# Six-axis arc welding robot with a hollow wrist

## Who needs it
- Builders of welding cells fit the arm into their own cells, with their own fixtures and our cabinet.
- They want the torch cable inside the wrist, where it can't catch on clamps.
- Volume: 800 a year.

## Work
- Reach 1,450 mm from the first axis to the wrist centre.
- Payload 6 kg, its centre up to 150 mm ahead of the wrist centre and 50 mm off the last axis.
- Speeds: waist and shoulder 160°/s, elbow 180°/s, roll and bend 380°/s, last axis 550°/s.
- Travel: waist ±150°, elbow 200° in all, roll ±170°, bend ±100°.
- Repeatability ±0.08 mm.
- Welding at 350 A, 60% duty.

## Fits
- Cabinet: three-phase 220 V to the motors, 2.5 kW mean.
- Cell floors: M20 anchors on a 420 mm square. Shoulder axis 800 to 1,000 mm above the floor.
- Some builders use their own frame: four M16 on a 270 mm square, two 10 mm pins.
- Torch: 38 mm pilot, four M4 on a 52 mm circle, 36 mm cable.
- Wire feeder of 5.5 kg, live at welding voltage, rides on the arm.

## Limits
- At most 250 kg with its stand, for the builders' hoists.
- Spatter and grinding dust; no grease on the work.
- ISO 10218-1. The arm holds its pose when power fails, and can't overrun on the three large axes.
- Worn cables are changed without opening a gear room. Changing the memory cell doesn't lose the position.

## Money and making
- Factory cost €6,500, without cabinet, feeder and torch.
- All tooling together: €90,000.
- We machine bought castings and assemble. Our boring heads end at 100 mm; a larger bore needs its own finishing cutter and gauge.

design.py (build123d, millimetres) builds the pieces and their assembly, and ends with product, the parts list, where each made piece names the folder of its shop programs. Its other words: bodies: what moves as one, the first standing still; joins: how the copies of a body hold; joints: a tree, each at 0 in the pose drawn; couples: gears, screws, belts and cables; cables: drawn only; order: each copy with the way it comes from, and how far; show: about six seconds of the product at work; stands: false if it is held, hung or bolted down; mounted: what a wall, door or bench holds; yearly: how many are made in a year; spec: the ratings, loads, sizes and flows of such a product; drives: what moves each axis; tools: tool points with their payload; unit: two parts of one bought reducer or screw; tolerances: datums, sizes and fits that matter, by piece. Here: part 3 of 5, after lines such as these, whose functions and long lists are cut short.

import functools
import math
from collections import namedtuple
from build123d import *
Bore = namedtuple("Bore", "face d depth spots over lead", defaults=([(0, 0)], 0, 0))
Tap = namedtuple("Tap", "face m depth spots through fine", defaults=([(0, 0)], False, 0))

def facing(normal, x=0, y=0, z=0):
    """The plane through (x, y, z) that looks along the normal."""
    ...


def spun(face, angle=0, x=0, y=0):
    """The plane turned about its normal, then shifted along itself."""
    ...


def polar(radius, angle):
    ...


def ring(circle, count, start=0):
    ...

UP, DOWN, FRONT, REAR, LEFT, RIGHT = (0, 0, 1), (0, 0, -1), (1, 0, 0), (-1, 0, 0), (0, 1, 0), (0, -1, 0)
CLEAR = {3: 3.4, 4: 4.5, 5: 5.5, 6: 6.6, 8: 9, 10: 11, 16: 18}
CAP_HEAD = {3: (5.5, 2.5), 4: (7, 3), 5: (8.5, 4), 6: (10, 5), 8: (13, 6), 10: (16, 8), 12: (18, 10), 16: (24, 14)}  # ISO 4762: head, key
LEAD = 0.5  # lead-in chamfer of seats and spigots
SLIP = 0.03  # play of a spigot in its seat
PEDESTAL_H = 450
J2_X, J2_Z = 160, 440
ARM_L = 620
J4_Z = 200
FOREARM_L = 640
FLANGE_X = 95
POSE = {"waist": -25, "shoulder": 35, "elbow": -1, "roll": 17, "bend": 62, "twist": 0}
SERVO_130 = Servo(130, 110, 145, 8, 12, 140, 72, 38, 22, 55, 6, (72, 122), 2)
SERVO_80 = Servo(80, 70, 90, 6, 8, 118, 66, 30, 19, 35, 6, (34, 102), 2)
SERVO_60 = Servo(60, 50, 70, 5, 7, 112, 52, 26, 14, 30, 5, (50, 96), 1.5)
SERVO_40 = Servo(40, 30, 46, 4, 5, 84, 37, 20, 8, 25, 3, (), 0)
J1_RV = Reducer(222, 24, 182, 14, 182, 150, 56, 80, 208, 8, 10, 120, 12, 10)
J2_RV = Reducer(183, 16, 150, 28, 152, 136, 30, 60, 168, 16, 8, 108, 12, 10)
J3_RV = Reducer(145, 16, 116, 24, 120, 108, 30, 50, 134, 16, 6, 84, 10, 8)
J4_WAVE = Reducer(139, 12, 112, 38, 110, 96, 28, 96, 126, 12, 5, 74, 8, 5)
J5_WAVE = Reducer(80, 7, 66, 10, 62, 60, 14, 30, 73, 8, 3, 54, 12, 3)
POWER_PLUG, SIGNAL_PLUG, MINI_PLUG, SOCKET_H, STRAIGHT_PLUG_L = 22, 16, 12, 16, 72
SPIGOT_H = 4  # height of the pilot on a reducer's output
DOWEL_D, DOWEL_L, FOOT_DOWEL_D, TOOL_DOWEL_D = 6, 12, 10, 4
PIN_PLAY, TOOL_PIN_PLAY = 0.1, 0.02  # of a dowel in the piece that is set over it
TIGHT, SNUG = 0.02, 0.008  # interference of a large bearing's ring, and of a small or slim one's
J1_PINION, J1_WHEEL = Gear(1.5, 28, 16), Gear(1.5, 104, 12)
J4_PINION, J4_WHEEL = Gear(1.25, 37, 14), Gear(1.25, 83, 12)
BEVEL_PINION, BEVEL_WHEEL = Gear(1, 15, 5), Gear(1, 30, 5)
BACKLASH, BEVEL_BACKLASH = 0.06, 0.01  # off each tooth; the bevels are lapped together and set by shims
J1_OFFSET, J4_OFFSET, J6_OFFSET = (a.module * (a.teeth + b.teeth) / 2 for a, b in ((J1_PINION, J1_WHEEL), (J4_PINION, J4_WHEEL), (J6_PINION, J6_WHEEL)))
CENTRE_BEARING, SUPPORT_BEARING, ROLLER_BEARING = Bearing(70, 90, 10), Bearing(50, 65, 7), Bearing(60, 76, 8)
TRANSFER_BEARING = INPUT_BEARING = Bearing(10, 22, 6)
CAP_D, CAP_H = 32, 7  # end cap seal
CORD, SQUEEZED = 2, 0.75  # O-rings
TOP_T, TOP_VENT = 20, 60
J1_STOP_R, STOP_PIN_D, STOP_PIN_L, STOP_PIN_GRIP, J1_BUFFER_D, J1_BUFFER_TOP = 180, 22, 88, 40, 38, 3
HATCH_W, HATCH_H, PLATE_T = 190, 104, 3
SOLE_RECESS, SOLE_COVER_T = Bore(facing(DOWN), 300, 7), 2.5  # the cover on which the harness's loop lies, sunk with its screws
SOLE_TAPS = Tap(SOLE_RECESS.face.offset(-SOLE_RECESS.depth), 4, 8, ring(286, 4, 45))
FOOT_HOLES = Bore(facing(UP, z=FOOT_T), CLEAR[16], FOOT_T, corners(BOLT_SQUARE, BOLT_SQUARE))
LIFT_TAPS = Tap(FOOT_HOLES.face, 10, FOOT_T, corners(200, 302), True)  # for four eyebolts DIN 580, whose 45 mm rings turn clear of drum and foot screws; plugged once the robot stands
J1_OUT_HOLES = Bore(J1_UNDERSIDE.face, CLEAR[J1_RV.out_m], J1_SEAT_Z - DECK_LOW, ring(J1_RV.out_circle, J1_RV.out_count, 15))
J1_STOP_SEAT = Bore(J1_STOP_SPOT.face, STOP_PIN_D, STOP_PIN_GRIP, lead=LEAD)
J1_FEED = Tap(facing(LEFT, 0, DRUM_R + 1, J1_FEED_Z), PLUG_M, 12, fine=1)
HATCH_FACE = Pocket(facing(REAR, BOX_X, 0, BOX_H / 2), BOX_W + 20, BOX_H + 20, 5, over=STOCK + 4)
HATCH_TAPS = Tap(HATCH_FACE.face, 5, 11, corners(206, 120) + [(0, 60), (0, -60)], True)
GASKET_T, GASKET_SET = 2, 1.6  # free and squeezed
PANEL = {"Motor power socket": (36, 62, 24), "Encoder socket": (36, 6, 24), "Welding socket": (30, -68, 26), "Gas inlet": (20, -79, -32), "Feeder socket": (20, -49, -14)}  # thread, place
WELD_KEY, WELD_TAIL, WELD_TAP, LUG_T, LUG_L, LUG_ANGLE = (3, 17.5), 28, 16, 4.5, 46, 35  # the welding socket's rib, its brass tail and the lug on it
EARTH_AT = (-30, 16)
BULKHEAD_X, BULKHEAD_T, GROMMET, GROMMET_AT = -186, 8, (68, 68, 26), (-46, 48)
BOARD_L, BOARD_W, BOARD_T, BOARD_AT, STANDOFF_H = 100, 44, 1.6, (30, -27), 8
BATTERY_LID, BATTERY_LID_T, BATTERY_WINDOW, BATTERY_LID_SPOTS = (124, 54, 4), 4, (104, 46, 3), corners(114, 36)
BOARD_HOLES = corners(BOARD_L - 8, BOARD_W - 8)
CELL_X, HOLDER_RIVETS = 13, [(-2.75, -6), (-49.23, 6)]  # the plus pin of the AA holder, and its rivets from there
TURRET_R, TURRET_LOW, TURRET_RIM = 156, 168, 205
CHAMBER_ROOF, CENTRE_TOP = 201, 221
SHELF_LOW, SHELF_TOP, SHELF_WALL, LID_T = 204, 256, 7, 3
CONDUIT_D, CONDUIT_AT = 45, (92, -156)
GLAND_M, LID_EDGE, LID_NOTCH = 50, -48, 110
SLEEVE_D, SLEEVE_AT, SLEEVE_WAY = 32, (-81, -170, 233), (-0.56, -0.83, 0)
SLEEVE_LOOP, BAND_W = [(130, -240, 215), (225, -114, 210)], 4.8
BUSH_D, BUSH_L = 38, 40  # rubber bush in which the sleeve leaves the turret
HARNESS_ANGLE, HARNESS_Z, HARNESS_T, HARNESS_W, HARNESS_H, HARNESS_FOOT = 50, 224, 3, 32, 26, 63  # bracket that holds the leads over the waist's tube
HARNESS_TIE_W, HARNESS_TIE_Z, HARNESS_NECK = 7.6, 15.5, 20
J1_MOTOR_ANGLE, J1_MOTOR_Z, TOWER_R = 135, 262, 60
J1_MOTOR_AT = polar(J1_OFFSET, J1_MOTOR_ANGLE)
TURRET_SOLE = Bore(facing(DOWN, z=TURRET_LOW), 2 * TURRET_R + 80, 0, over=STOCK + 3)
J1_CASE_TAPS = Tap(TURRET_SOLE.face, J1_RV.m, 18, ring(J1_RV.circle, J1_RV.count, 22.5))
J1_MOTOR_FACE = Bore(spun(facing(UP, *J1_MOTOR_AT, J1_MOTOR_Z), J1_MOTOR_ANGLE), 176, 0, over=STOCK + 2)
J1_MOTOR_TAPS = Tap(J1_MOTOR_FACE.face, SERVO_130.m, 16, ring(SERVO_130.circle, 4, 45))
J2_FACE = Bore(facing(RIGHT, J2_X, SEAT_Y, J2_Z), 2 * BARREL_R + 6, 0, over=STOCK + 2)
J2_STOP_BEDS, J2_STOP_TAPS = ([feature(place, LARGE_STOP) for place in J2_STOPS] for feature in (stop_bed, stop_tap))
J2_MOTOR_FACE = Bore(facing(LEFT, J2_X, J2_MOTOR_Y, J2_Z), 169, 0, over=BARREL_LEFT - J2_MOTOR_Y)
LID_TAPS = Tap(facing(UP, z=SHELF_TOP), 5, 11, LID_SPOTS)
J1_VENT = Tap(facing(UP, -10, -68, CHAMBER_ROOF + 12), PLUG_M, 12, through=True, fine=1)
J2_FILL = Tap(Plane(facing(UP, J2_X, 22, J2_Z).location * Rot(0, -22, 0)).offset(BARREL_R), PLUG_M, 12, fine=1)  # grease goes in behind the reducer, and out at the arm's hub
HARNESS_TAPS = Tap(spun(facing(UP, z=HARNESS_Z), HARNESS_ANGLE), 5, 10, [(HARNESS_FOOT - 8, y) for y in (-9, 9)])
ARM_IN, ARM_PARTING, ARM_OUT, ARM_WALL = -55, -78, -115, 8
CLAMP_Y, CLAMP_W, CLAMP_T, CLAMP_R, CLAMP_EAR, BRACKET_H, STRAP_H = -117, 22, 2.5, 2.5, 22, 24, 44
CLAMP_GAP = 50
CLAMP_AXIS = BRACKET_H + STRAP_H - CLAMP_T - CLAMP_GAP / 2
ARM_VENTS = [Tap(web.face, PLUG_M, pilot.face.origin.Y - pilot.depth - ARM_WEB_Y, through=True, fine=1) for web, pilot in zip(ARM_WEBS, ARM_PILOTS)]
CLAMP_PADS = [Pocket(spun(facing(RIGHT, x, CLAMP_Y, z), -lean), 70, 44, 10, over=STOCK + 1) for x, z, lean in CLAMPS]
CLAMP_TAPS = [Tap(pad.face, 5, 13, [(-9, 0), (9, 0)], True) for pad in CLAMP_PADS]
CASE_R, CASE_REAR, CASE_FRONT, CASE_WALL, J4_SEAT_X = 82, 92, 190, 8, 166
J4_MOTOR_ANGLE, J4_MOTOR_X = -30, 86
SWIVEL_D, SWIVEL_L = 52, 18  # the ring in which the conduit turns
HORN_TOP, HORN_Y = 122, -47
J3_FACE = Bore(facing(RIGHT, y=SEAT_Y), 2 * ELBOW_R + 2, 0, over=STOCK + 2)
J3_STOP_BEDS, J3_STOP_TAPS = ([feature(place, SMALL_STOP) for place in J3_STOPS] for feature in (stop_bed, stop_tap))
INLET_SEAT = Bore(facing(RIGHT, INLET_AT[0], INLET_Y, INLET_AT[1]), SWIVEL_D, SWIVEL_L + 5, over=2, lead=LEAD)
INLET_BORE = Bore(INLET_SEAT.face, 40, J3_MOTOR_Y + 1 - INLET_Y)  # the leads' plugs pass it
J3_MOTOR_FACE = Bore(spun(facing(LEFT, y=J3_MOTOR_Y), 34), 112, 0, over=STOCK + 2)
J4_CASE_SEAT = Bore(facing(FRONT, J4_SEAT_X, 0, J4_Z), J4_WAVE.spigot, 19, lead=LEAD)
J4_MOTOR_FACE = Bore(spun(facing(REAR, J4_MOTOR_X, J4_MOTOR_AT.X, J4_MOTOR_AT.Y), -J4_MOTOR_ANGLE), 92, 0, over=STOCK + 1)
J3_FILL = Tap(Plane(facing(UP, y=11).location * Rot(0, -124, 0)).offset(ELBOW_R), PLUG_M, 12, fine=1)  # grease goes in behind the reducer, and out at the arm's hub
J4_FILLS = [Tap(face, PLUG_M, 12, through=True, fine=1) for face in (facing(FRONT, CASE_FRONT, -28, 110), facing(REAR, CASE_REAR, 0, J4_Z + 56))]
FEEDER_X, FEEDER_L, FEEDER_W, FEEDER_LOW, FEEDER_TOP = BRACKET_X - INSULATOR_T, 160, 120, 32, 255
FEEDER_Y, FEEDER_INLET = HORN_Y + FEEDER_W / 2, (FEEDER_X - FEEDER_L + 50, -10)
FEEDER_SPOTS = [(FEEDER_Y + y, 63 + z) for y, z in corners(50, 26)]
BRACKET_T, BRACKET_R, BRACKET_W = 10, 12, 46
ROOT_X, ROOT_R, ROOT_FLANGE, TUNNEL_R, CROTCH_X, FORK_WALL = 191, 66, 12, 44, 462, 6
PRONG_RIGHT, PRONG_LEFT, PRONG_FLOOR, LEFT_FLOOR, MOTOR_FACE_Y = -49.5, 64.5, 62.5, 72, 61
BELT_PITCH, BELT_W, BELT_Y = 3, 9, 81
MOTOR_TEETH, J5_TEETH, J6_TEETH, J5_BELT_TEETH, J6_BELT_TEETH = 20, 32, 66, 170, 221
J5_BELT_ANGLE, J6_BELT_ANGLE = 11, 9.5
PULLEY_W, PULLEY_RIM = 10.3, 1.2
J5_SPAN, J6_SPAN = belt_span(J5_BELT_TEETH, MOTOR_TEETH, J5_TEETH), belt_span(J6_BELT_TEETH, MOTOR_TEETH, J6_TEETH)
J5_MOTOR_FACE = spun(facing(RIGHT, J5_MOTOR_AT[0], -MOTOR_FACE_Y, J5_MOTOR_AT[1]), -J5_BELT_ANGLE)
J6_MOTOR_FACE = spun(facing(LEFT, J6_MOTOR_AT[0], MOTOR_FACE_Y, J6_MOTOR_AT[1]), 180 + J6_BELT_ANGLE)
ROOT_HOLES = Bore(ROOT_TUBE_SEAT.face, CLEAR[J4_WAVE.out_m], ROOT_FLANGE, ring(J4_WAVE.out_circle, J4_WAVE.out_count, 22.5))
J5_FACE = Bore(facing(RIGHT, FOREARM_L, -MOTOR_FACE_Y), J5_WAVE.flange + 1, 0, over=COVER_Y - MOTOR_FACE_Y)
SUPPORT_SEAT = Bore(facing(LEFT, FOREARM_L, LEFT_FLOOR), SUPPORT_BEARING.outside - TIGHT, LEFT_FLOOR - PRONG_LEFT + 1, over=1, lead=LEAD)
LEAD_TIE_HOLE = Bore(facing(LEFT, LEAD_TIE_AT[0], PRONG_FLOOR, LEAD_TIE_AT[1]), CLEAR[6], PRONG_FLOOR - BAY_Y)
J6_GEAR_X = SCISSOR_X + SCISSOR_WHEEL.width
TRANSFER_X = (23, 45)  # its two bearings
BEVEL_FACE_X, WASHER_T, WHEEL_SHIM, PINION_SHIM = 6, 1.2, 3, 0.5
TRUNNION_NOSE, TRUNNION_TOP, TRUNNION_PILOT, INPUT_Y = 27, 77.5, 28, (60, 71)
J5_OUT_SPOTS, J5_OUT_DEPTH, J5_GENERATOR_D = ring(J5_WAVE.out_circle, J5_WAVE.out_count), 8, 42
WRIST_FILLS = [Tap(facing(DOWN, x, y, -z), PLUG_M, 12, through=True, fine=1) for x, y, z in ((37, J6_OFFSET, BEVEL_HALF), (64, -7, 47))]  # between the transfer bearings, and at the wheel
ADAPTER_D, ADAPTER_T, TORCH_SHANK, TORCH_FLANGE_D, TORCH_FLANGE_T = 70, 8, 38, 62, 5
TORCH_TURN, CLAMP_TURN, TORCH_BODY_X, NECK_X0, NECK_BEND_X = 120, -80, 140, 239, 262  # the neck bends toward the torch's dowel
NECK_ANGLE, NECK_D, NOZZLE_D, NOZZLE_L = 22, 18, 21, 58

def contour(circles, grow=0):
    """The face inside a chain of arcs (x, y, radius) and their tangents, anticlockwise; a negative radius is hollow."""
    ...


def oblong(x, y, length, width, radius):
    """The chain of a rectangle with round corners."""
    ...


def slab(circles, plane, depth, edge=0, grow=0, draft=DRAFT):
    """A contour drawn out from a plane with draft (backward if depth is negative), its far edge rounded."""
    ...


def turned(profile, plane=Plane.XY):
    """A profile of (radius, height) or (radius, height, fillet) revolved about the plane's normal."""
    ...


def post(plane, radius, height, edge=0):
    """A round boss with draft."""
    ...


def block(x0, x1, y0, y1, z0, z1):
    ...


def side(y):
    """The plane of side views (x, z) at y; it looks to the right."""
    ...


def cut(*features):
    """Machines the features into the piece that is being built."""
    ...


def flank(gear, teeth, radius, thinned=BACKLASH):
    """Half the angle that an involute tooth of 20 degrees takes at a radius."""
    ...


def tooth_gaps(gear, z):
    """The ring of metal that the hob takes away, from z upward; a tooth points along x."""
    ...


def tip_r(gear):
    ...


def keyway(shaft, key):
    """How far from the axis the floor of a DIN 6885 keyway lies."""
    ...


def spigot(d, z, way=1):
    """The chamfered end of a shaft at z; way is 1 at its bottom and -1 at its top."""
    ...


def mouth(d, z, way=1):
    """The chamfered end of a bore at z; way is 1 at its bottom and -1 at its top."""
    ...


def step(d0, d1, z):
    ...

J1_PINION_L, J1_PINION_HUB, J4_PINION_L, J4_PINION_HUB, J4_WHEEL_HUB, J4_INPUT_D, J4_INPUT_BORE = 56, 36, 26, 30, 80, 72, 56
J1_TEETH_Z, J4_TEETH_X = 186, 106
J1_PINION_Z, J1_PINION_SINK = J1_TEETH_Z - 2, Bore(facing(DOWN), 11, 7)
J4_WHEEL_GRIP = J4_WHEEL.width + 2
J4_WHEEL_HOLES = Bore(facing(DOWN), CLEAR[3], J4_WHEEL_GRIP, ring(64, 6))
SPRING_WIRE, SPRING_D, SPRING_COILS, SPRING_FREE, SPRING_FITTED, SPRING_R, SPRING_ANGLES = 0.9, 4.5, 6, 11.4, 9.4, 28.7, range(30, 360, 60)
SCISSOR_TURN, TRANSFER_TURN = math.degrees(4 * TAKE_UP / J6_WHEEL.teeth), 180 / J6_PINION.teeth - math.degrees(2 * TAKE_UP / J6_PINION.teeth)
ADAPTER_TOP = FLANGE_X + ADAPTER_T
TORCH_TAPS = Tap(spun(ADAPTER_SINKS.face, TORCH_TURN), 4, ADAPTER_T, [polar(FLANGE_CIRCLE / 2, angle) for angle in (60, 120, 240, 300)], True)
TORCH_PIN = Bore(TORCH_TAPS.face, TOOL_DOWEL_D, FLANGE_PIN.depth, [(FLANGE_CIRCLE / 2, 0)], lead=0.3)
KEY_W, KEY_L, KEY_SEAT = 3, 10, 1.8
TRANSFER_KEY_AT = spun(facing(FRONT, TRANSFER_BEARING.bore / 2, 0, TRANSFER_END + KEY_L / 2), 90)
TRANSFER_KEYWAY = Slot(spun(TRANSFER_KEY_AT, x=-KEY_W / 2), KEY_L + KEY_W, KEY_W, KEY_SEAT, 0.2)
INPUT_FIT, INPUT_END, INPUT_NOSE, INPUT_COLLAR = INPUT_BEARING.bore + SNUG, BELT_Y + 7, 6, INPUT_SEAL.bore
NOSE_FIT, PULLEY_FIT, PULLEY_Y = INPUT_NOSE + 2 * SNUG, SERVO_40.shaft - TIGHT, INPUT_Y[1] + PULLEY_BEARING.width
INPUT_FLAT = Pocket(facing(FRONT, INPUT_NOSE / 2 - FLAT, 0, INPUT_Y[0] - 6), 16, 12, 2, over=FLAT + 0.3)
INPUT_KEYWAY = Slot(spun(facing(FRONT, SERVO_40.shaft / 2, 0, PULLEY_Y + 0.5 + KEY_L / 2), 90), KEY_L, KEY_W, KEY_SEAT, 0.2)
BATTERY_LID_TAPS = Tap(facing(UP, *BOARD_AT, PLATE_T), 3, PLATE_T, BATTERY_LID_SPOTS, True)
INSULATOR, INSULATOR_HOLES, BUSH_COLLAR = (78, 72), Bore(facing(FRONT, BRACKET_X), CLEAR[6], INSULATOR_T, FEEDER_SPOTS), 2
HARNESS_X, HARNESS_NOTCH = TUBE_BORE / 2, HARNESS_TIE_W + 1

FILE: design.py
def make_battery_board():
    with BuildPart() as board:
        with BuildSketch():
            RectangleRounded(BOARD_L, BOARD_W, 2)
            with Locations(BOARD_HOLES):
                Circle(1.6, mode=Mode.SUBTRACT)
            with Locations([(CELL_X + x, y) for x, y in HOLDER_RIVETS]):
                Circle(1.3, mode=Mode.SUBTRACT)
        extrude(amount=BOARD_T)
    return board.part


# ================================================================ bought: fasteners, bearings, seals
def hexagon(across, z, height):
    with BuildPart() as prism:
        with BuildSketch(Plane.XY.offset(z)):
            RegularPolygon(across / 2, 6, major_radius=False)
        extrude(amount=height)
    return prism.part


@functools.cache
def make_cap_screw(m, length):
    head, key = CAP_HEAD[m]
    with BuildPart() as screw:
        add(turned([(0, -length), (m / 2, -length), (m / 2, 0), (head / 2, 0), (head / 2, 0.9 * m), (head / 2 - 0.09 * m, m), (0, m)]))
        add(hexagon(key, m, -0.55 * m), mode=Mode.SUBTRACT)
    return screw.part


@functools.cache
def make_set_screw(m, length):
    with BuildPart() as screw:
        Cylinder(m / 2, length, align=(Align.CENTER, Align.CENTER, Align.MAX))
        add(hexagon(m / 2, 0, -0.4 * length), mode=Mode.SUBTRACT)
    return screw.part


@functools.cache
def make_dowel(d, length):
    return turned([(0, 0), (0.4 * d, 0), (d / 2, 0.1 * d), (d / 2, length - 0.1 * d), (0.4 * d, length), (0, length)])


def make_diamond_pin(d, length, shank):
    """Its shank is pressed in; its head bears on two lands along y, so that it clocks a piece and leaves the centring to the pilot."""
    fit = d / 2 + SNUG
    with BuildPart() as pin:
        add(turned([(0, 0), (0.4 * d, 0), (fit, 0.1 * d), (fit, shank), (d / 2, shank), (d / 2, length - 0.1 * d), (0.4 * d, length), (0, length)]))
        with BuildSketch(Plane.XY.offset(shank)):
            Circle(d)
            Polygon((0.4 * d, 0), (d / 10, d / 2), (-d / 10, d / 2), (-0.4 * d, 0), (-d / 10, -d / 2), (d / 10, -d / 2), align=None, mode=Mode.SUBTRACT)
        extrude(amount=length, mode=Mode.SUBTRACT)
    return pin.part


@functools.cache
def make_ring(bore, outside, height):
    return turned([(bore / 2, 0), (outside / 2, 0), (outside / 2, height), (bore / 2, height)])


@functools.cache
def make_nut(m, across, height):
    with BuildPart() as nut:
        add(hexagon(across, 0, height))
        Hole(m / 2)
    return nut.part


def make_lock_nut():
    with BuildPart() as nut:
        add(make_nut(5, 8, 4.7))
        add(make_ring(5, 7.5, 1.5).moved(Pos(0, 0, 4.7)))
    return nut.part


def make_key():
    with BuildPart() as key:
        with BuildSketch():
            SlotOverall(KEY_L, KEY_W)
        extrude(amount=KEY_W)
    return key.part


def make_standoff():
    with BuildPart() as pillar:
        add(hexagon(5.5, 0, STANDOFF_H))
        add(turned([(0, -BATTERY_LID_T), (1.5, -BATTERY_LID_T), (1.5, 0), (0, 0)]))
        cut(Bore(facing(UP, z=STANDOFF_H), 3, 6))
    return pillar.part


@functools.cache
def make_race(bearing, inner):
    """One ring of a bearing."""
    # The row of balls or rollers is a ridge on the inner ring
    split, ridge, half = bearing.bore / 2 + 0.19 * (bearing.outside - bearing.bore), 0.06 * (bearing.outside - bearing.bore), bearing.width / 2
    if inner:
        return turned([(bearing.bore / 2, 0), (split - 0.15, 0), (split - 0.15, half - ridge), (split + ridge, half), (split - 0.15, half + ridge), (split - 0.15, bearing.width), (bearing.bore / 2, bearing.width)])
    return turned([(split + 0.15, 0), (bearing.outside / 2, 0), (bearing.outside / 2, bearing.width), (split + 0.15, bearing.width), (split + 0.15, half + ridge), (split + ridge + 0.05, half),
                   (split + 0.15, half - ridge)])


@functools.cache
def make_lip_seal(seal):
    lip, case, wall = seal.bore / 2, seal.outside / 2, seal.width / 4
    return turned([(lip + 0.6, 0), (case, 0), (case, seal.width), (case - wall, seal.width), (case - wall, wall), (lip + wall + 0.4, wall), (lip + wall, 3.4 * wall), (lip - 0.15, 2.8 * wall)])


@functools.cache
def make_o_ring(bore, cord=CORD):
    with BuildPart() as o_ring:
        Torus((bore + cord) / 2, cord / 2)
    return o_ring.part


@functools.cache
def make_end_cap():
    return turned([(0, 0), (CAP_D / 2, 0), (CAP_D / 2, -CAP_H), (CAP_D / 2 - 2, -CAP_H), (CAP_D / 2 - 2, -2), (0, -2)])


@functools.cache
def make_open_ring(bore, outside, height):
    with BuildPart() as clip:
        add(make_ring(bore, outside, height))
        add(block(0, outside, -2.5, 2.5, 0, height), mode=Mode.SUBTRACT)
    return clip.part


@functools.cache
def make_buffer(stop):
    """Its back lies on z = 0, and its screw's head deep under the face that is struck."""
    # It is polyurethane on a steel bush that bears the screw's head, and is drawn as one solid
    with BuildPart() as buffer:
        Box(stop.wide, stop.high, stop.long, align=(Align.CENTER, Align.CENTER, Align.MIN))
        fillet(buffer.edges().filter_by(Axis.Z), 2)
        with Locations((0, 0, stop.long)):
            CounterBoreHole(CLEAR[stop.m] / 2, CAP_HEAD[stop.m][0] / 2 + 0.5, stop.long - stop.grip)
    return buffer.part


def make_waist_buffer():
    bore, height = STOP_PIN_D / 2 - 0.2, STOP_PIN_L - STOP_PIN_GRIP
    return turned([(bore + 1, 0), (J1_BUFFER_D / 2, 0), (J1_BUFFER_D / 2, height + J1_BUFFER_TOP, 2), (0, height + J1_BUFFER_TOP), (0, height), (bore, height), (bore, 1)])


def make_thread_plug():
    r = LIFT_TAPS.m / 2
    return turned([(r - 1, -9), (r - 0.3, -9), (r, -8), (r, 0), (r + 2, 0), (r + 1.5, 1), (0, 1), (0, 0), (r - 1, 0)])


def make_insulating_bush():
    return turned([(3.1, -BRACKET_T + 0.5), (4.4, -BRACKET_T + 0.5), (4.4, 0), (7, 0), (7, BUSH_COLLAR), (3.1, BUSH_COLLAR)])


# ================================================================ bought: motors
def socket_sizes(servo):
    """Power and encoder differ in size on every motor, so that their plugs can't be swapped."""
    return (POWER_PLUG, SIGNAL_PLUG) if servo.frame >= 80 else (SIGNAL_PLUG, MINI_PLUG)


def rotor_profile(servo, play):
    """Shaft, magnet drum and brake disc inside the motor."""
    shaft, drum, end = servo.shaft / 2 + play / 10, 0.26 * servo.frame + play, servo.body
    return [(0, -end - 6 - play), (shaft, -end - 6 - play), (shaft, -0.86 * end - play), (drum, -0.86 * end - play), (drum, -0.82 * end + play), (shaft, -0.82 * end + play),
            (shaft, -0.66 * end - play), (drum, -0.66 * end - play), (drum, -0.16 * end + play), (shaft, -0.16 * end + play), (shaft, servo.shaft_length), (0, servo.shaft_length)]


@functools.cache
def make_servo(servo):
    """The flange's face lies on z = 0, the sockets look along x."""
    half, spots = servo.frame / 2, ring(servo.circle, 4, 45)
    with BuildPart() as case:
        with BuildSketch() as flange:
            Rectangle(servo.frame, servo.frame)
            Circle(min(servo.circle / 2 + 1.35 * servo.m, 0.68 * servo.frame), mode=Mode.INTERSECT)
        extrude(amount=-servo.body)
        fillet(case.faces().sort_by(Axis.Z)[0].edges(), servo.frame / 25)
        with BuildSketch(Plane.XY.offset(-servo.flange)):  # flutes for the screws
            for spot in spots:
                SlotCenterPoint(Vector(spot) * 1.5, spot, CAP_HEAD[servo.m][0] + 1)
        extrude(amount=-servo.body, mode=Mode.SUBTRACT)
        for share in (0.16, 0.7):  # joints of the end shields
            with BuildSketch(Plane.XY.offset(-share * servo.body)):
                Rectangle(2 * servo.frame, 2 * servo.frame)
                Rectangle(servo.frame - 1.6, servo.frame - 1.6, mode=Mode.SUBTRACT)
            extrude(amount=1, mode=Mode.SUBTRACT)
        if servo.frame >= 130:
            with BuildSketch(Plane.XY.offset(-0.18 * servo.body)):  # ribs of the stator's housing
                with PolarLocations(half, 3, 90, 270), GridLocations(0, 14, 1, 5):
                    Rectangle(5, 6)
            extrude(amount=-0.5 * servo.body, mode=Mode.SUBTRACT)
            add(post(facing(DOWN, z=-servo.body), 0.38 * servo.frame, servo.cap_length / 2, 5))  # step of the encoder's cover
        add(turned([(0, -servo.body), (servo.cap / 2, -servo.body), (servo.cap / 2 - 1, -servo.body - servo.cap_length, servo.cap / 12), (0, -servo.body - servo.cap_length)]))  # encoder
        add(turned([(0, 0), (servo.pilot / 2 - SLIP / 2, 0), *spigot(servo.pilot - SLIP, 2 + servo.frame // 40, -1), (0, 2 + servo.frame // 40)]))
        for depth, d in zip(servo.sockets, socket_sizes(servo)):
            add(block(half - 1, half + 3, -d / 2 - 3, d / 2 + 3, -depth - d / 2 - 3, -depth + d / 2 + 3))
            add(turned([(0, 0), (d / 2, 0), (d / 2, SOCKET_H), (0, SOCKET_H)], facing(FRONT, half, 0, -depth)))
        if not servo.sockets:
            add(block(half - 1, half + 6, -7, 7, 4 - servo.body, 18 - servo.body))  # lead-out
        add(turned(rotor_profile(servo, 0.5)), mode=Mode.SUBTRACT)
        cut(Bore(facing(UP), CLEAR[servo.m], servo.flange, spots))
    return case.part


def shaft_key(servo, z0, z1):
    return block(0, keyway(servo.shaft, servo.key) - 0.3, -servo.key / 2, servo.key / 2, z0, z1)


@functools.cache
def make_servo_rotor(servo):
    with BuildPart() as rotor:
        add(turned(rotor_profile(servo, 0)))
        add(shaft_key(servo, 8, servo.shaft_length - 2))
        if servo.shaft > 15:
            cut(Bore(facing(UP, z=servo.shaft_length), 6, 16))
    return rotor.part


@functools.cache
def make_plug(d):
    """A keyed angle plug: its nut starts at z = 0, its cable leaves along x."""
    with BuildPart() as plug:
        add(turned([(d / 2, 0), (d / 2 + 3.5, 0), (d / 2 + 3.5, 13), (d / 2 + 1, 14), (d / 2 + 1, d + 18, 5), (0, d + 18), (0, 10), (d / 2, 10)]))
        add(turned([(0, 0), (d / 2 - 1, 0), (d / 2 - 1, 1.3 * d), (d / 2 + 1, 1.3 * d), (d / 2 + 1, 1.7 * d), (d / 2 - 2, 2 * d), (0, 2 * d)], facing(FRONT, z=d / 2 + 16)))
    return plug.part


def make_straight_plug(d):
    """A keyed plug whose cable leaves along z."""
    return turned([(d / 2, 0), (d / 2 + 4, 0), (d / 2 + 4, 16), (d / 2 + 1, 17), (d / 2 + 1, 30), (d / 2 + 5, 31), (d / 2 + 5, 40), (d / 2 - 1, 42), (d / 2 - 3, STRAIGHT_PLUG_L), (0, STRAIGHT_PLUG_L),
                   (0, 10), (d / 2, 10)])


# ================================================================ bought: reducers (seat on z = 0, output toward +z), insides
def out_spots(unit):
    return ring(unit.out_circle, unit.out_count, 180 / unit.out_count)


def case_spots(unit):
    return ring(unit.circle, unit.count, 180 / unit.count)


def waist(unit, play):
    """The line on which output and case meet in their main bearings, from the input side up."""
    r = unit.output / 2
    return [(r + play, -unit.depth + 6 - play), (r - 4 + play, -unit.depth + 10 - play), (r - 4 + play, unit.reach - 14 + play), (r + play, unit.reach - 10 + play)]


@functools.cache
def make_reducer_case(unit):
    inner, groove = unit.output / 2 + 0.05, unit.spigot / 2 + CORD
    with BuildPart() as case:
        add(turned([(inner, -unit.depth), *spigot(unit.spigot - SLIP, -unit.depth), ((unit.spigot - SLIP) / 2, 0), (groove - 1.4, 0), (groove - 1.4, SQUEEZED * CORD), (groove + 1.4, SQUEEZED * CORD),
                    (groove + 1.4, 0), (unit.flange / 2, 0), *spigot(unit.flange, unit.thick, -1), (unit.nose / 2, unit.thick), *spigot(unit.nose, unit.reach - 5, -1), (inner, unit.reach - 5),
                    *waist(unit, 0.05)[::-1]]))
        cut(Bore(facing(UP, z=unit.thick), CLEAR[unit.m], unit.thick, case_spots(unit)))
    return case.part


def reducer_output(unit, inside):
    pilot = [] if unit.pilot == unit.output else [((unit.pilot - SLIP) / 2, unit.reach), *spigot(unit.pilot - SLIP, unit.reach + SPIGOT_H, -1)]
    with BuildPart() as output:
        add(turned([(unit.output / 2, -unit.depth), *waist(unit, 0), *spigot(unit.output, unit.reach, -1), *pilot, *inside]))
        cut(Bore(facing(UP, z=unit.reach), unit.out_m, 2 * unit.out_m + 4, out_spots(unit)), Bore(facing(UP, z=unit.reach), DOWEL_D, DOWEL_L / 2, [(unit.out_circle / 2, 0)]))
    return output.part


def make_j1_carrier():
    return reducer_output(J1_RV, [(28.5, J1_RV.reach + SPIGOT_H), (28.5, 8.05), (35.05, 8.05), (35.05, -J1_RV.depth)])


def make_centre_gear():
    """In the turret's frame: the sleeve's small gear meshes inside the reducer, its wheel with the motor's pinion."""
    with BuildPart() as gear:
        add(turned([(28.5, TURRET_LOW - 8), (35, TURRET_LOW - 8), *step(70, 2 * tip_r(J1_WHEEL), J1_TEETH_Z), *step(2 * tip_r(J1_WHEEL), 75, J1_TEETH_Z + J1_WHEEL.width),
                    *step(75, CENTRE_BEARING.bore, CHAMBER_ROOF), *spigot(CENTRE_BEARING.bore, CHAMBER_ROOF + CENTRE_BEARING.width, -1), (28.5, CHAMBER_ROOF + CENTRE_BEARING.width)]))
        add(tooth_gaps(J1_WHEEL, J1_TEETH_Z), mode=Mode.SUBTRACT)
    return gear.part


def make_carrier(unit):
    return reducer_output(unit, [(CAP_D / 2, unit.reach + SPIGOT_H), (CAP_D / 2, 6), (17.5, 6), (17.5, -unit.depth)])


def make_input_gear(servo):
    """In the motor's frame: a keyed sleeve with the reducer's sun gear on its end."""
    end = servo.shaft_length
    with BuildPart() as gear:
        add(turned([*mouth(servo.shaft + TIGHT, 9, 1)[::-1], (17, 9), (17, end + 5), (9, end + 5), (9, end + 18), (3.3, end + 18), (3.3, end), ((servo.shaft + TIGHT) / 2, end)]))
        add(block(0, keyway(servo.shaft, servo.key), -servo.key / 2, servo.key / 2, 9, end), mode=Mode.SUBTRACT)
    return gear.part


J4_INPUT_Z = J4_TEETH_X + J4_WHEEL_GRIP - J4_SEAT_X


def make_j4_output():
    return reducer_output(J4_WAVE, [(J4_INPUT_BORE / 2, J4_WAVE.reach), (J4_INPUT_BORE / 2, J4_WAVE.reach - 4), (32.05, J4_WAVE.reach - 4), (32.05, 2), (34.05, 0), (32.05, -2), (32.05, -J4_WAVE.depth)])


def make_j4_input():
    with BuildPart() as shaft:
        add(turned([(J4_INPUT_BORE / 2, J4_INPUT_Z), *spigot(J4_INPUT_D - SLIP, J4_INPUT_Z), *step(J4_INPUT_D - SLIP, 64, -J4_WAVE.depth - 0.05), (32, -2), (34, 0), (32, 2),
                    *step(64, J4_INPUT_BORE, J4_WAVE.reach - 4.05)]))
        cut(Bore(facing(DOWN, z=J4_INPUT_Z), 3, 7.2, J4_WHEEL_HOLES.spots))
    return shaft.part


def make_j5_case():
    """The flange lies on z = 0 in the belt room, the output looks toward -z."""
    unit, inner = J5_WAVE, J5_WAVE.output / 2 + 0.05
    with BuildPart() as case:
        add(turned([(inner, -unit.depth), *spigot(unit.spigot - SLIP, -unit.depth), *step(unit.spigot - SLIP, unit.flange, 0), *spigot(unit.flange, unit.thick, -1), (inner, unit.thick),
                    (inner, 0), (inner + 1, -2), (inner, -4)]))
        cut(Bore(facing(UP, z=unit.thick), CLEAR[unit.m], unit.thick, case_spots(unit)))
    return case.part


def make_j5_output():
    """The wrist is screwed to blind threads in its face, outside the teeth."""
    unit, r, low, room = J5_WAVE, J5_WAVE.output / 2, -J5_WAVE.reach, J5_GENERATOR_D / 2 + 0.05
    with BuildPart() as output:
        add(turned([(0, low - 3), *spigot(unit.pilot - SLIP, low - 3), *step(unit.pilot - SLIP, unit.output, low), (r, -4), (r + 1, -2), (r, 0), (r, 6), (6.05, 6), (6.05, 2.05), (room, 2.05),
                    (room, -8.05), (0, -8.05)]))
        cut(Bore(facing(DOWN, z=low), unit.out_m, J5_OUT_DEPTH, J5_OUT_SPOTS))
    return output.part


def make_j5_input():
    shoulder, end = BELT_Y - MOTOR_FACE_Y - PULLEY_W / 2 - PULLEY_RIM, INPUT_END - MOTOR_FACE_Y
    with BuildPart() as shaft:
        add(turned([(0, -8), (J5_GENERATOR_D / 2, -8), (J5_GENERATOR_D / 2, 2), (6, 2), *step(12, SERVO_40.shaft, shoulder), *spigot(SERVO_40.shaft, end, -1), (0, end)]))
        add(shaft_key(SERVO_40, shoulder + 1, shoulder + 1 + KEY_L))
    return shaft.part


# ================================================================ bought: belts, pulleys and bevel gears
def pitch_r(teeth):
    return teeth * BELT_PITCH / (2 * math.pi)


def belt_slope(large, span):
    return math.asin((pitch_r(MOTOR_TEETH) - pitch_r(large)) / span)


def belt_point(large, span, along, out):
    """The point that lies so far along the loop from the top of the motor's pulley, and so far outside the pitch line."""
    r1, r2, a = pitch_r(MOTOR_TEETH), pitch_r(large), belt_slope(large, span)
    run, wrap = span * math.cos(a), r2 * (math.pi - 2 * a)
    if along < run:
        return (r1 + out) * math.sin(a) + along * math.cos(a), (r1 + out) * math.cos(a) - along * math.sin(a)
    if along < run + wrap:
        x, y = polar(r2 + out, 90 - math.degrees(a + (along - run) / r2))
        return span + x, y
    along -= run + wrap
    if along < run:
        return span + (r2 + out) * math.sin(a) - along * math.cos(a), -(r2 + out) * math.cos(a) - along * math.sin(a)
    return polar(r1 + out, math.degrees(a - (along - run) / r1) - 90)


def belt_phases(large, span):
    """The angles at which a tooth of the belt lies on the motor's pulley and on the large one."""
    a = belt_slope(large, span)
    return 90 - math.degrees(a - BELT_PITCH / 2 / pitch_r(MOTOR_TEETH)), 90 - math.degrees(a + (BELT_PITCH / 2 - span * math.cos(a)) % BELT_PITCH / pitch_r(large))


def make_belt(teeth, large, span):
    tooth = [(-1, -0.38), (-0.5, -1.5), (0.5, -1.5), (1, -0.38)]
    with BuildPart() as belt:
        with BuildSketch():
            add(contour([(0, 0, pitch_r(MOTOR_TEETH)), (span, 0, pitch_r(large))], 0.8))
            Polygon(*[belt_point(large, span, (k + 0.5) * BELT_PITCH + u, out) for k in range(teeth) for u, out in tooth][::-1], align=None, mode=Mode.SUBTRACT)
        extrude(amount=BELT_W / 2, both=True)
    return belt.part


def pulley_screw(teeth):
    return Tap(facing(FRONT, pitch_r(teeth)), 3, pitch_r(teeth) - 4, through=True)


@functools.cache
def make_pulley(teeth, key_angle=180, cupped=False):
    """The belt's middle lies on z = 0, and the set screw in the groove on x; the keyway lies across from it."""
    r, half, key = pitch_r(teeth) - 0.38, PULLEY_W / 2, SERVO_40.key
    with BuildPart() as pulley:
        with BuildSketch():
            Polygon(*[polar(r - depth, k * 360 / teeth + math.degrees(u / r)) for k in range(teeth) for u, depth in ((-1.1, 0), (-0.75, 1.28), (0.75, 1.28), (1.1, 0))], align=None)
        extrude(amount=half, both=True)
        if cupped:  # it reaches over the trunnion's nose, and its hub rests on the bearing
            add(make_ring(13, TRUNNION_NOSE + 3, 10).moved(Pos(0, 0, TRUNNION_TOP + 1 - BELT_Y - 10)), mode=Mode.SUBTRACT)
            add(turned([(0, -10), (7, -10), (7, PULLEY_Y - BELT_Y), (0, PULLEY_Y - BELT_Y)]), mode=Mode.SUBTRACT)
        else:  # only the motors' pulleys have flanges, so that a belt slides on to the large one
            with Locations((0, 0, half + PULLEY_RIM / 2), (0, 0, -half - PULLEY_RIM / 2)):
                Cylinder(r + 2 if teeth == MOTOR_TEETH else SERVO_40.shaft, PULLEY_RIM)
        Hole(SERVO_40.shaft / 2)
        add(block(0, keyway(SERVO_40.shaft, key) + 0.1, -key / 2, key / 2, -PULLEY_W, PULLEY_W).moved(Rot(0, 0, key_angle)), mode=Mode.SUBTRACT)
        cut(pulley_screw(teeth))
    return pulley.part


def bevel_gear(gear, mate, bore, hub, back):
    """A straight bevel gear with the apex of its cone at the origin and its hub toward -z."""
    cone, reach = math.atan2(gear.teeth, mate.teeth), gear.module * math.hypot(gear.teeth, mate.teeth) / 2
    virtual, inner = gear.teeth / math.cos(cone), 1 - gear.width / reach

    def at(out, across=0, share=1):
        return Vector(reach * math.sin(cone) + out * math.cos(cone), across, -reach * math.cos(cone) + out * math.sin(cone)) * share

    pitch = gear.module * virtual / 2
    half = [(out, (pitch + out) * math.sin(math.radians(flank(gear, virtual, pitch + out, BEVEL_BACKLASH)))) for out in (-1.5, -0.6, -0.3, 0, 0.3, 0.6, 1)]
    section = [(out, -across) for out, across in half] + half[::-1]
    tooth = Solid.make_loft([Wire.make_polygon([at(*point, share) for point in section]) for share in (0.995, inner + 0.005)], ruled=True)
    toe, heel = at(-1.25, share=inner), at(-1.25)
    with BuildPart() as bevel:
        add(turned([(bore / 2, round(toe.Z)), (toe.X - 0.5, round(toe.Z)), (toe.X, toe.Z), (heel.X, heel.Z), (heel.X - 0.3, heel.Z - 1), (hub / 2, heel.Z - 1), (hub / 2, -back), (bore / 2, -back)]))
        with PolarLocations(0, gear.teeth):
            add(tooth)
    return bevel.part


def make_bevel_pinion():
    back = INPUT_Y[0] - PINION_SHIM - J6_OFFSET
    with BuildPart() as pinion:
        add(bevel_gear(BEVEL_PINION, BEVEL_WHEEL, INPUT_NOSE, 12, back))
        add(block(-3.2, -INPUT_FLAT.face.origin.X - 0.02, -2.5, 2.5, -back, 5.5 - back))  # flat in the bore
    return pinion.part


def make_bevel_wheel():
    with BuildPart() as wheel:
        add(bevel_gear(BEVEL_WHEEL, BEVEL_PINION, TRANSFER_BEARING.bore, 18, TRANSFER_X[0] - WHEEL_SHIM))
        add(block(0, keyway(TRANSFER_BEARING.bore, KEY_W) + 0.1, -KEY_W / 2, KEY_W / 2, -TRANSFER_X[0], 0).moved(Rot(0, 0, -TRANSFER_TURN)), mode=Mode.SUBTRACT)
    return wheel.part


# ================================================================ bought: connectors and welding gear
# Each socket is sold with a seal under its flange; seal, contacts and the gas inlet's bore are drawn as one solid with it
@functools.cache
def make_panel_socket(thread):
    return turned([(0, -22), (thread / 2 - 2, -22), (thread / 2 - 2, -12), (thread / 2, -12), (thread / 2, 0), (thread / 2 + 5, 0), (thread / 2 + 5, 4), (thread / 2, 4), (thread / 2, 22),
                   (thread / 2 - 2.5, 22), (thread / 2 - 2.5, 8), (0, 8)])


def make_welding_socket():
    """The insulating body; its rib keys it to the plate."""
    r, (wide, reach) = PANEL["Welding socket"][0] / 2, WELD_KEY
    with BuildPart() as body:
        add(turned([(10, -16), (r, -16), (r, 0), (r + 6, 0), (r + 6, 5), (r + 2, 7), (r + 2, 18, 1), (8, 18), (8, 14), (10, 14)]))
        add(block(r - 1, reach, -wide / 2, wide / 2, 0.4 - PLATE_T, 0))
    return body.part


def make_welding_contact():
    """The plug's 13 mm pin locks in its front, and the lug is bolted to its tail."""
    return turned([(0, WELD_TAP - WELD_TAIL), (5, WELD_TAP - WELD_TAIL), (5, -WELD_TAIL), (10, -WELD_TAIL), (10, 14), (6.55, 14), (6.55, -9), (0, -9)])


def make_welding_lug():
    # Its insulating boot is left out
    r = LEADS["welding"][0] / 2
    with BuildPart() as lug:
        add(make_ring(10.5, 24, LUG_T))
        add(block(8, 22, -r, r, 0, LUG_T))
        add(turned([(0, 17), (r - 1, 17), (r - 0.1, 21), (r - 0.1, LUG_L), (0, LUG_L)], facing(FRONT, z=r)))
    return lug.part


def make_ring_terminal():
    with BuildPart() as lug:
        add(make_ring(5.3, 10, 1))
        add(block(4, 10, -2, 2, 0, 1))
        add(turned([(0, 9), (2.4, 9), (2.4, 18), (0, 18)], facing(FRONT, z=2.4)))
    return lug.part


def make_conduit_fitting():
    return turned([(20, -11), (GLAND_M / 2, -11), (GLAND_M / 2, 0), (28, 0), (28, 10), (26.5, 12), (26.5, 44, 2), (CONDUIT_D / 2 + 0.5, 44), (CONDUIT_D / 2 + 0.5, 12), (20, 12)])


def make_slider():
    """It fills the clamp and lets the conduit slide, so that shoulder and elbow share their slack."""
    # It is two halves, and is drawn as one
    inside, bore, half = BRACKET_H + STRAP_H - 2 * CLAMP_T, CONDUIT_D / 2 + 0.5, CLAMP_W / 2
    with BuildPart() as slider:
        with BuildSketch(Plane.XZ), Locations((0, CLAMP_T + inside / 2)):
            RectangleRounded(CLAMP_GAP, inside, CLAMP_R)
        extrude(amount=half, both=True)
        add(turned([(0, -half), (bore + 1, -half), (bore, -3, 20), (bore, 3, 20), (bore + 1, half), (0, half)], facing(LEFT, z=CLAMP_AXIS)), mode=Mode.SUBTRACT)
        cut(Bore(facing(DOWN, z=CLAMP_T), 9, 6, CLAMP_TAPS[0].spots))  # over the heads of the bracket's screws, which hold it
    return slider.part


def make_mount_tie(axis, d, tilt=0):
    """Its ribbed foot is pushed into a hole from z = 0, and its band lies round a bundle."""
    band = Plane((0, 0, axis), x_dir=FRONT, z_dir=(0, *polar(1, tilt)))
    with BuildPart() as tie:
        add(turned([(0, -ARM_WALL), (2.5, -ARM_WALL), (CLEAR[6] / 2 + 0.02, 2 - ARM_WALL), (CLEAR[6] / 2 + 0.02, 0), (8, 0), (5, 2), (5, axis - d / 3), (0, axis - d / 3)]))
        add(turned([(0, -BAND_W / 2), (d / 2 + 1.3, -BAND_W / 2), (d / 2 + 1.3, BAND_W / 2), (0, BAND_W / 2)], band))
        add(turned([(0, -d), (d / 2, -d), (d / 2, d), (0, d)], band), mode=Mode.SUBTRACT)
    return tie.part


def make_sleeve_band():
    with BuildPart() as band:
        add(make_ring(SLEEVE_D, SLEEVE_D + 2.6, BAND_W))
        add(block(SLEEVE_D / 2 + 0.5, SLEEVE_D / 2 + 5, -3.5, 3.5, -1, BAND_W + 1))
    return band.part


def make_harness_tie():
    # It squeezes the leads in a rubber wrap, which is left out
    way = [(0, 0, HARNESS_X), *[(HARNESS_X + HARNESS_T, y, 0.05) for y in (-HARNESS_NECK / 2, HARNESS_NECK / 2)]]
    with BuildPart() as tie:
        extrude(contour(way, 1.8), amount=HARNESS_TIE_W, dir=UP)
        extrude(contour(way), amount=HARNESS_TIE_W, dir=UP, mode=Mode.SUBTRACT)
    return tie.part


def make_sleeve_bush():
    """Its collar stands outside, on z = 0; it grips the sleeve."""
    # It is slit to go round the sleeve, and is drawn closed
    grip, seat = SLEEVE_D / 2 - 0.1, BUSH_D / 2 + 0.3
    return turned([(grip + 1, -BUSH_L), (seat - 1, -BUSH_L), (seat, 2 - BUSH_L), (seat, 0), (seat + 3, 0), (seat + 3, 5, 1.5), (grip + 2, 5), (grip, 0), (grip, 3 - BUSH_L)])

def make_swivel_ring():
    """It turns with the conduit; its lip keeps the leads off the casting's edge."""
    # It is two halves whose ribs lie in the conduit's corrugations, and is drawn as one smooth ring
    outside, inside, lip = SWIVEL_D / 2 - 0.1, CONDUIT_D / 2 + 0.1, INLET_BORE.d / 2 - 1
    return turned([(lip, 0, 1.4), (outside - LEAD, 0), (outside, LEAD), (outside, SWIVEL_L), (inside, SWIVEL_L), (inside, 3), (lip, 3, 1.4)])


# The leads are screened and made for torsion: their diameters, and their holes about the grommet's middle
LEADS = {"waist power": (13, 19, -8), "shoulder power": (13, 18, 9), "elbow power": (11, -5, -14), "roll power": (9, 12, -20), "bend power": (7.5, 6, -9), "twist power": (7.5, 2, -24),
         "waist encoder": (6, -1, 14), "shoulder encoder": (6, 7, 14), "elbow encoder": (6, 0, -2), "roll encoder": (6, 9, 0), "bend encoder": (6, 4, 6), "twist encoder": (6, -4, 5),
         "welding": (17, -18, -2), "gas": (8, -19, 14), "feeder": (7, -9, 12)}
GROMMET_REAR, GROMMET_FRONT = BULKHEAD_X - 4, BULKHEAD_X + BULKHEAD_T + 6


def make_grommet():
    """In the base's frame: it grips the leads, so that their twist doesn't reach the sockets."""
    # It is slit to each hole, and is drawn closed
    with BuildPart() as grommet:
        add(slab(oblong(*GROMMET_AT, *GROMMET), facing(FRONT, BULKHEAD_X), GROMMET_FRONT - BULKHEAD_X, grow=0.3, draft=0))
        add(slab(oblong(*GROMMET_AT, *GROMMET), facing(FRONT, BULKHEAD_X), GROMMET_REAR - BULKHEAD_X, grow=4, draft=0))
        cut(*[Bore(facing(FRONT, GROMMET_FRONT, *GROMMET_AT), d - 0.2, GROMMET_FRONT - GROMMET_REAR, [(y, z)]) for d, y, z in LEADS.values()])
    return grommet.part


def make_wire_feeder():
    """In the elbow's frame: the gear motor below, the drive rolls on the roll axis."""
    middle = FEEDER_X - FEEDER_L / 2
    with BuildPart() as feeder:
        with Locations((middle, FEEDER_Y, (FEEDER_LOW + FEEDER_TOP) / 2)):
            Box(FEEDER_L, FEEDER_W, FEEDER_TOP - FEEDER_LOW)
        fillet(feeder.edges().filter_by(Axis.Y), 12)
        add(slab(oblong(middle, J4_Z, FEEDER_L - 24, 76, 8), side(HORN_Y), -4, draft=0), mode=Mode.SUBTRACT)  # window of the drive rolls
        for x in (-30, 30):
            for z in (-17, 17):
                add(post(facing(RIGHT, middle + x, HORN_Y + 4, J4_Z + z), 16, 3, 1))
        for z in range(FEEDER_LOW + 22, J4_Z - 70, 14):
            add(slab(oblong(middle, z, FEEDER_L - 50, 6, 2.5), side(HORN_Y), -2, draft=0), mode=Mode.SUBTRACT)  # vents
        add(turned([(0, 0), (24, 0), (24, 20), (20, 22), (20, 34), (0, 34)], facing(FRONT, FEEDER_X, 0, J4_Z)))  # torch connector
        add(turned([(0, 0), (8, 0), (8, 18, 2), (0, 18)], facing(REAR, FEEDER_X - FEEDER_L, 0, J4_Z)))  # inlet of the wire
        add(turned([(0, 0), (19, 0), (19, 18, 2), (0, 18)], facing(UP, *FEEDER_INLET, FEEDER_TOP)))  # inlet of current, gas and control
        cut(Bore(facing(FRONT, FEEDER_X), 6, 15, FEEDER_SPOTS))
    return feeder.part


def make_torch_flange():
    """The metal foot of the insulating mount: a pilot centres it, a dowel clocks it, four screws hold it."""
    top = ADAPTER_TOP + TORCH_FLANGE_T
    with BuildPart() as flange:
        add(turned([(0, FLANGE_X), *spigot(TORCH_SHANK - SLIP, FLANGE_X), *step(TORCH_SHANK - SLIP, TORCH_FLANGE_D, ADAPTER_TOP), *spigot(TORCH_FLANGE_D, top, -1), (0, top)]))
        cut(Bore(facing(UP, z=top), CLEAR[4], TORCH_FLANGE_T, TORCH_TAPS.spots), Bore(facing(UP, z=top), TOOL_DOWEL_D + TOOL_PIN_PLAY, TORCH_FLANGE_T, TORCH_PIN.spots))
    return flange.part


def make_torch_mount():
    foot = ADAPTER_TOP + TORCH_FLANGE_T
    return turned([(0, foot), (21, foot), (21, 118), (19.5, 120), (21, 122), (21, 127), (19.5, 129), (21, 131), (21, TORCH_BODY_X, 2), (0, TORCH_BODY_X)])


def make_torch_body():
    with BuildPart() as body:
        add(turned([(0, TORCH_BODY_X), (18, TORCH_BODY_X), (18, 159), (26, 159, 2), *[point for z in (166, 179) for point in ((26, z), (25, z), (25, z + 2), (26, z + 2))], (26, 188, 2),
                    (16, 188), (16, 205), (17, 205), (17, NECK_X0, 3), (0, NECK_X0)]))
        add(slab(oblong(20, 0, 22, 20, 6), spun(Plane.XY.offset(204), CLAMP_TURN), 42, 4, draft=0))  # clamp of the neck
        for z in (215, 233):  # heads of its screws
            add(post(Plane(Rot(0, 0, CLAMP_TURN) * facing(LEFT, 23, 9, z).location), 3.5, 4, 0.8))
    return body.part


NECK_FRAME = Pos(0, 0, NECK_BEND_X) * Rot(0, NECK_ANGLE, 0)
NOZZLE_X = 30


def make_torch_neck():
    with BuildPart() as neck:
        with BuildLine():
            FilletPolyline((0, 0, NECK_X0), (0, 0, NECK_BEND_X), (NECK_FRAME * Pos(0, 0, NOZZLE_X + 16)).position, radius=70)
        with BuildSketch(Plane.XY.offset(NECK_X0)):
            Circle(NECK_D / 2)
        sweep()
    return neck.part


def make_gas_nozzle():
    return turned([(NECK_D / 2, 0), (NOZZLE_D / 2, 0), (NOZZLE_D / 2, NOZZLE_L - 14), (8.5, NOZZLE_L), (7, NOZZLE_L), (NECK_D / 2, NOZZLE_L - 14)])


def make_contact_tip():
    return turned([(0, 16), (4, 16), (4, NOZZLE_L - 8), (2.5, NOZZLE_L - 2), (0.6, NOZZLE_L - 2), (0.6, NOZZLE_L + 12), (0, NOZZLE_L + 12)])


FLIP = Rot(180, 0, 0)
BASE = Pos(0, 0, PEDESTAL_H)
TURRET = BASE * Rot(0, 0, POSE["waist"])
LOWER_ARM = TURRET * Pos(J2_X, 0, J2_Z) * Rot(0, POSE["shoulder"], 0)
ELBOW = LOWER_ARM * Pos(0, 0, ARM_L) * Rot(0, POSE["elbow"], 0)
FOREARM = ELBOW * Pos(0, 0, J4_Z) * Rot(POSE["roll"], 0, 0)
HAND = FOREARM * Pos(FOREARM_L, 0, 0) * Rot(0, POSE["bend"], 0)
TOOL = HAND * Rot(POSE["twist"], 0, 0)


def seat(frame, plane, height=0, angle=0):
    """The place on a plane of a link, so far above it and turned so far."""
    return frame * plane.location * Pos(0, 0, height) * Rot(0, 0, angle)


def seats(frame, feature, height=0):
    """The places over each hole of a feature."""
    return [frame * feature.face.location * Pos(*spot, height) for spot in feature.spots]


def socket(motor, servo, k, angle=0):
    """The place of the plug on a motor's power socket (0) or encoder socket (1)."""
    return seat(motor, facing(FRONT, servo.frame / 2, 0, -servo.sockets[k]), SOCKET_H - 10, angle)


def dowel_seat(output, unit):
    return output * Pos(unit.out_circle / 2, 0, unit.reach - DOWEL_L / 2)


TOP_PLATE = Pos(0, 0, PEDESTAL_H - TOP_T)
HATCH = seat(BASE, HATCH_FACE.face, GASKET_SET)
SOCKETS = {name: HATCH * Pos(x, y, PLATE_T) for name, (_, x, y) in PANEL.items()}
WELD_LUG = SOCKETS["Welding socket"] * Pos(0, 0, -WELD_TAIL) * FLIP * Rot(0, 0, LUG_ANGLE)
EARTH = HATCH * Pos(*EARTH_AT) * FLIP * Rot(0, 0, -90)
BATTERY_LID_AT = seat(HATCH, BATTERY_LID_TAPS.face, GASKET_SET)
TOOTHED_T = 0.6
PLATE_WASHERS = [HATCH * Pos(*spot, PLATE_T) for spot in HATCH_TAPS.spots]  # they bite through the coat, and carry the earth to the base
BOARD = BATTERY_LID_AT * Pos(0, 0, -STANDOFF_H) * FLIP
LID = seat(TURRET, LID_TAPS.face)
FITTING = LID * Pos(*CONDUIT_AT, LID_T)
STOP_PIN = seat(BASE, J1_STOP_SEAT.face, -STOP_PIN_GRIP)
HARNESS = seat(TURRET, HARNESS_TAPS.face)
SLEEVE_OUT = seat(TURRET, Plane(SLEEVE_AT, z_dir=SLEEVE_WAY))
SLEEVE_BANDS = [seat(TURRET, Plane(SLEEVE_LOOP[0], z_dir=Vector(SLEEVE_LOOP[1]) - SLEEVE_LOOP[0]), along, 180) for along in (36, 45)]
BUFFERS = [seat(TURRET, tap.face) for tap in J2_STOP_TAPS] + [seat(ELBOW, tap.face) for tap in J3_STOP_TAPS]
INLET = seat(ELBOW, INLET_SEAT.face)
LEAD_TIE = seat(FOREARM, LEAD_TIE_HOLE.face, -LEAD_TIE_HOLE.depth, 90) * FLIP
J1_CASE, J1_OUT = seat(TURRET, TURRET_SOLE.face), seat(BASE, TURRET_SOLE.face)
J1_MOTOR = seat(TURRET, J1_MOTOR_FACE.face) * FLIP * Rot(0, 0, 90)
J1_PINION_AT = seat(TURRET, facing(UP, *J1_MOTOR_AT, J1_PINION_Z), 0, J1_MOTOR_ANGLE + 180 + 180 / J1_PINION.teeth)
J1_ROTOR = J1_PINION_AT * Pos(0, 0, J1_MOTOR_Z - J1_PINION_Z) * FLIP
J2_CASE, J2_OUT = seat(TURRET, J2_FACE.face), seat(LOWER_ARM, J3_FACE.face)
J2_MOTOR = seat(TURRET, J2_MOTOR_FACE.face, 0, 180) * FLIP
J3_CASE, J3_OUT = seat(ELBOW, J3_FACE.face), seat(LOWER_ARM * Pos(0, 0, ARM_L), J3_FACE.face)
J3_MOTOR = seat(ELBOW, J3_MOTOR_FACE.face) * FLIP
J4_CASE, J4_OUT = seat(ELBOW, J4_CASE_SEAT.face), seat(FOREARM, facing(FRONT, J4_SEAT_X))
J4_MOTOR = seat(ELBOW, J4_MOTOR_FACE.face) * FLIP
J4_WHEEL_AT = seat(ELBOW, facing(FRONT, J4_TEETH_X, 0, J4_Z), 0, J4_MOTOR_ANGLE)
J4_PINION_AT = J4_WHEEL_AT * Pos(J4_OFFSET, 0, J4_PINION.width) * FLIP
J4_ROTOR = J4_WHEEL_AT * Pos(J4_OFFSET, 0, J4_MOTOR_FACE.face.origin.X - J4_TEETH_X)
J5_PLATE, J6_PLATE = seat(FOREARM, J5_MOTOR_FACE), seat(FOREARM, J6_MOTOR_FACE)
J5_MOTOR, J6_MOTOR = J5_PLATE * Rot(0, 0, -90), J6_PLATE * Rot(0, 0, -90)
J5_BELT, J6_BELT = J5_PLATE * Pos(0, 0, BELT_Y - MOTOR_FACE_Y), J6_PLATE * Pos(0, 0, BELT_Y - MOTOR_FACE_Y) * Rot(0, 0, 180)
J5_SMALL, J5_LARGE = (J5_BELT * Pos(x, 0) * Rot(0, 0, phase) for x, phase in zip((0, J5_SPAN), belt_phases(J5_TEETH, J5_SPAN)))
J6_SMALL = J6_BELT * Rot(0, 0, belt_phases(J6_TEETH, J6_SPAN)[0])
J6_TOOTH, J6_PHASE = 360 / J6_TEETH, belt_phases(J6_TEETH, J6_SPAN)[1]
J6_KEY_ANGLE = 180 + (POSE["bend"] - J6_BELT_ANGLE - J6_PHASE) % J6_TOOTH  # of the twist pulley's keyway from its set screw
J6_LARGE = J6_BELT * Pos(J6_SPAN, 0) * Rot(0, 0, POSE["bend"] - J6_BELT_ANGLE - J6_KEY_ANGLE)
J5_ROTOR, J5_INPUT, J6_ROTOR = (pulley * Pos(0, 0, MOTOR_FACE_Y - BELT_Y) * Rot(0, 0, 180) for pulley in (J5_SMALL, J5_LARGE, J6_SMALL))
J5_CASE, J5_OUT = seat(FOREARM, J5_FACE.face), seat(HAND, facing(RIGHT, y=-MOTOR_FACE_Y))
SUPPORT = seat(FOREARM, SUPPORT_SEAT.face, -SUPPORT_BEARING.width)
TRUNNION = seat(HAND, facing(LEFT))
INPUT_SEAT, PULLEY_SEAT = (TRUNNION * Pos(0, 0, y) for y in INPUT_Y)
INPUT_KEY = seat(TRUNNION, INPUT_KEYWAY.face, -INPUT_KEYWAY.depth)
BEVEL_PINION_AT = seat(HAND, facing(RIGHT, y=J6_OFFSET), 0, 180)
TRANSFER = seat(HAND, facing(FRONT, y=J6_OFFSET), 0, TRANSFER_TURN)
TRANSFER_KEY = seat(TRANSFER, TRANSFER_KEY_AT, -TRANSFER_KEYWAY.depth)
TRANSFER_SEATS = [TRANSFER * Pos(0, 0, x) for x in TRANSFER_X]
WRIST_AXIS, TOOL_AXIS = seat(HAND, facing(FRONT)), seat(TOOL, facing(FRONT))
SPRINGS = [TOOL_AXIS * Rot(0, 0, angle) * facing(LEFT, SPRING_R, -SPRING_FITTED / 2, J6_GEAR_X).location for angle in SPRING_ANGLES]
TORCH = TOOL_AXIS * Rot(0, 0, TORCH_TURN)
NOZZLE = TORCH * NECK_FRAME * Pos(0, 0, NOZZLE_X)
CLAMP_SEATS = [seat(LOWER_ARM, pad.face) for pad in CLAMP_PADS]
GREASE_PLUGS = [seat(frame, port.face) for frame, ports in ((BASE, [J1_FEED]), (TURRET, [J1_VENT, J2_FILL]), (LOWER_ARM, ARM_VENTS), (ELBOW, [J3_FILL, *J4_FILLS]), (HAND, WRIST_FILLS)) for port in ports]
RING_MIDDLE = SQUEEZED * CORD / 2
WASHERS = {10: (10.5, 20, 2), 6: (6.4, 12, 1.6), 5: (5.3, 10, 1)}  # ISO 7089, under the screws that clamp copper, aluminium and plastic
DOWELS = [dowel_seat(J1_OUT, J1_RV), dowel_seat(J2_OUT, J2_RV), dowel_seat(J3_OUT, J3_RV), dowel_seat(J4_OUT, J4_WAVE)]
POWER_PLUGS = [socket(J1_MOTOR, SERVO_130, 0), socket(J2_MOTOR, SERVO_130, 0)]
SIGNAL_PLUGS = [socket(J1_MOTOR, SERVO_130, 1), socket(J2_MOTOR, SERVO_130, 1), socket(J4_MOTOR, SERVO_60, 0, 180)]
J4_ENCODER_PLUG = socket(J4_MOTOR, SERVO_60, 1, 180)
J3_PLUGS = [socket(J3_MOTOR, SERVO_80, k) for k in range(2)]


def set_screw_seat(frame, tip, length):
    """The place of a radial set screw whose tip lies at (radius, height)."""
    return seat(frame, facing(FRONT, tip[0] + length, 0, tip[1]))


def under(frame, spots, depth):
    return [frame * Pos(*spot, -depth) * FLIP for spot in spots]


ROOT_WASHERS = under(seat(FOREARM, ROOT_HOLES.face), ROOT_HOLES.spots, ROOT_FLANGE)

# Cap screws are of class 12.9; every screw without a lock nut or toothed washer goes in with medium thread lock, for which the joins have no word
Screws = namedtuple("Screws", "body m length places set", defaults=(False,))
SCREWS = {
    "Foot screw": Screws("base", 16, 40, seats(BASE, FOOT_HOLES)),
    "Sole screw": Screws("base", SOLE_TAPS.m, 8, seats(BASE, SOLE_TAPS, SOLE_COVER_T)),
    "Plate screw": Screws("base", 5, 12, [place * Pos(0, 0, TOOTHED_T) for place in PLATE_WASHERS]),
    "Earth screw": Screws("base", 5, 12, [HATCH * Pos(*EARTH_AT, PLATE_T)]),
    "Lug screw": Screws("base", 10, 20, [WELD_LUG * Pos(0, 0, LUG_T + WASHERS[10][2])]),
    "Battery lid screw": Screws("base", 3, 10, seats(HATCH, BATTERY_LID_TAPS, GASKET_SET + BATTERY_LID_T)),
    "Board screw": Screws("base", 3, 6, [BOARD * Pos(*spot, BOARD_T) for spot in BOARD_HOLES]),
    "Waist output screw": Screws("base", J1_RV.out_m, 40, seats(BASE, J1_OUT_HOLES)),
    "Waist case screw": Screws("turret", J1_RV.m, 40, seats(TURRET, J1_CASE_TAPS, J1_RV.thick)),
    "Waist motor screw": Screws("turret", SERVO_130.m, 25, seats(TURRET, J1_MOTOR_TAPS, SERVO_130.flange)),
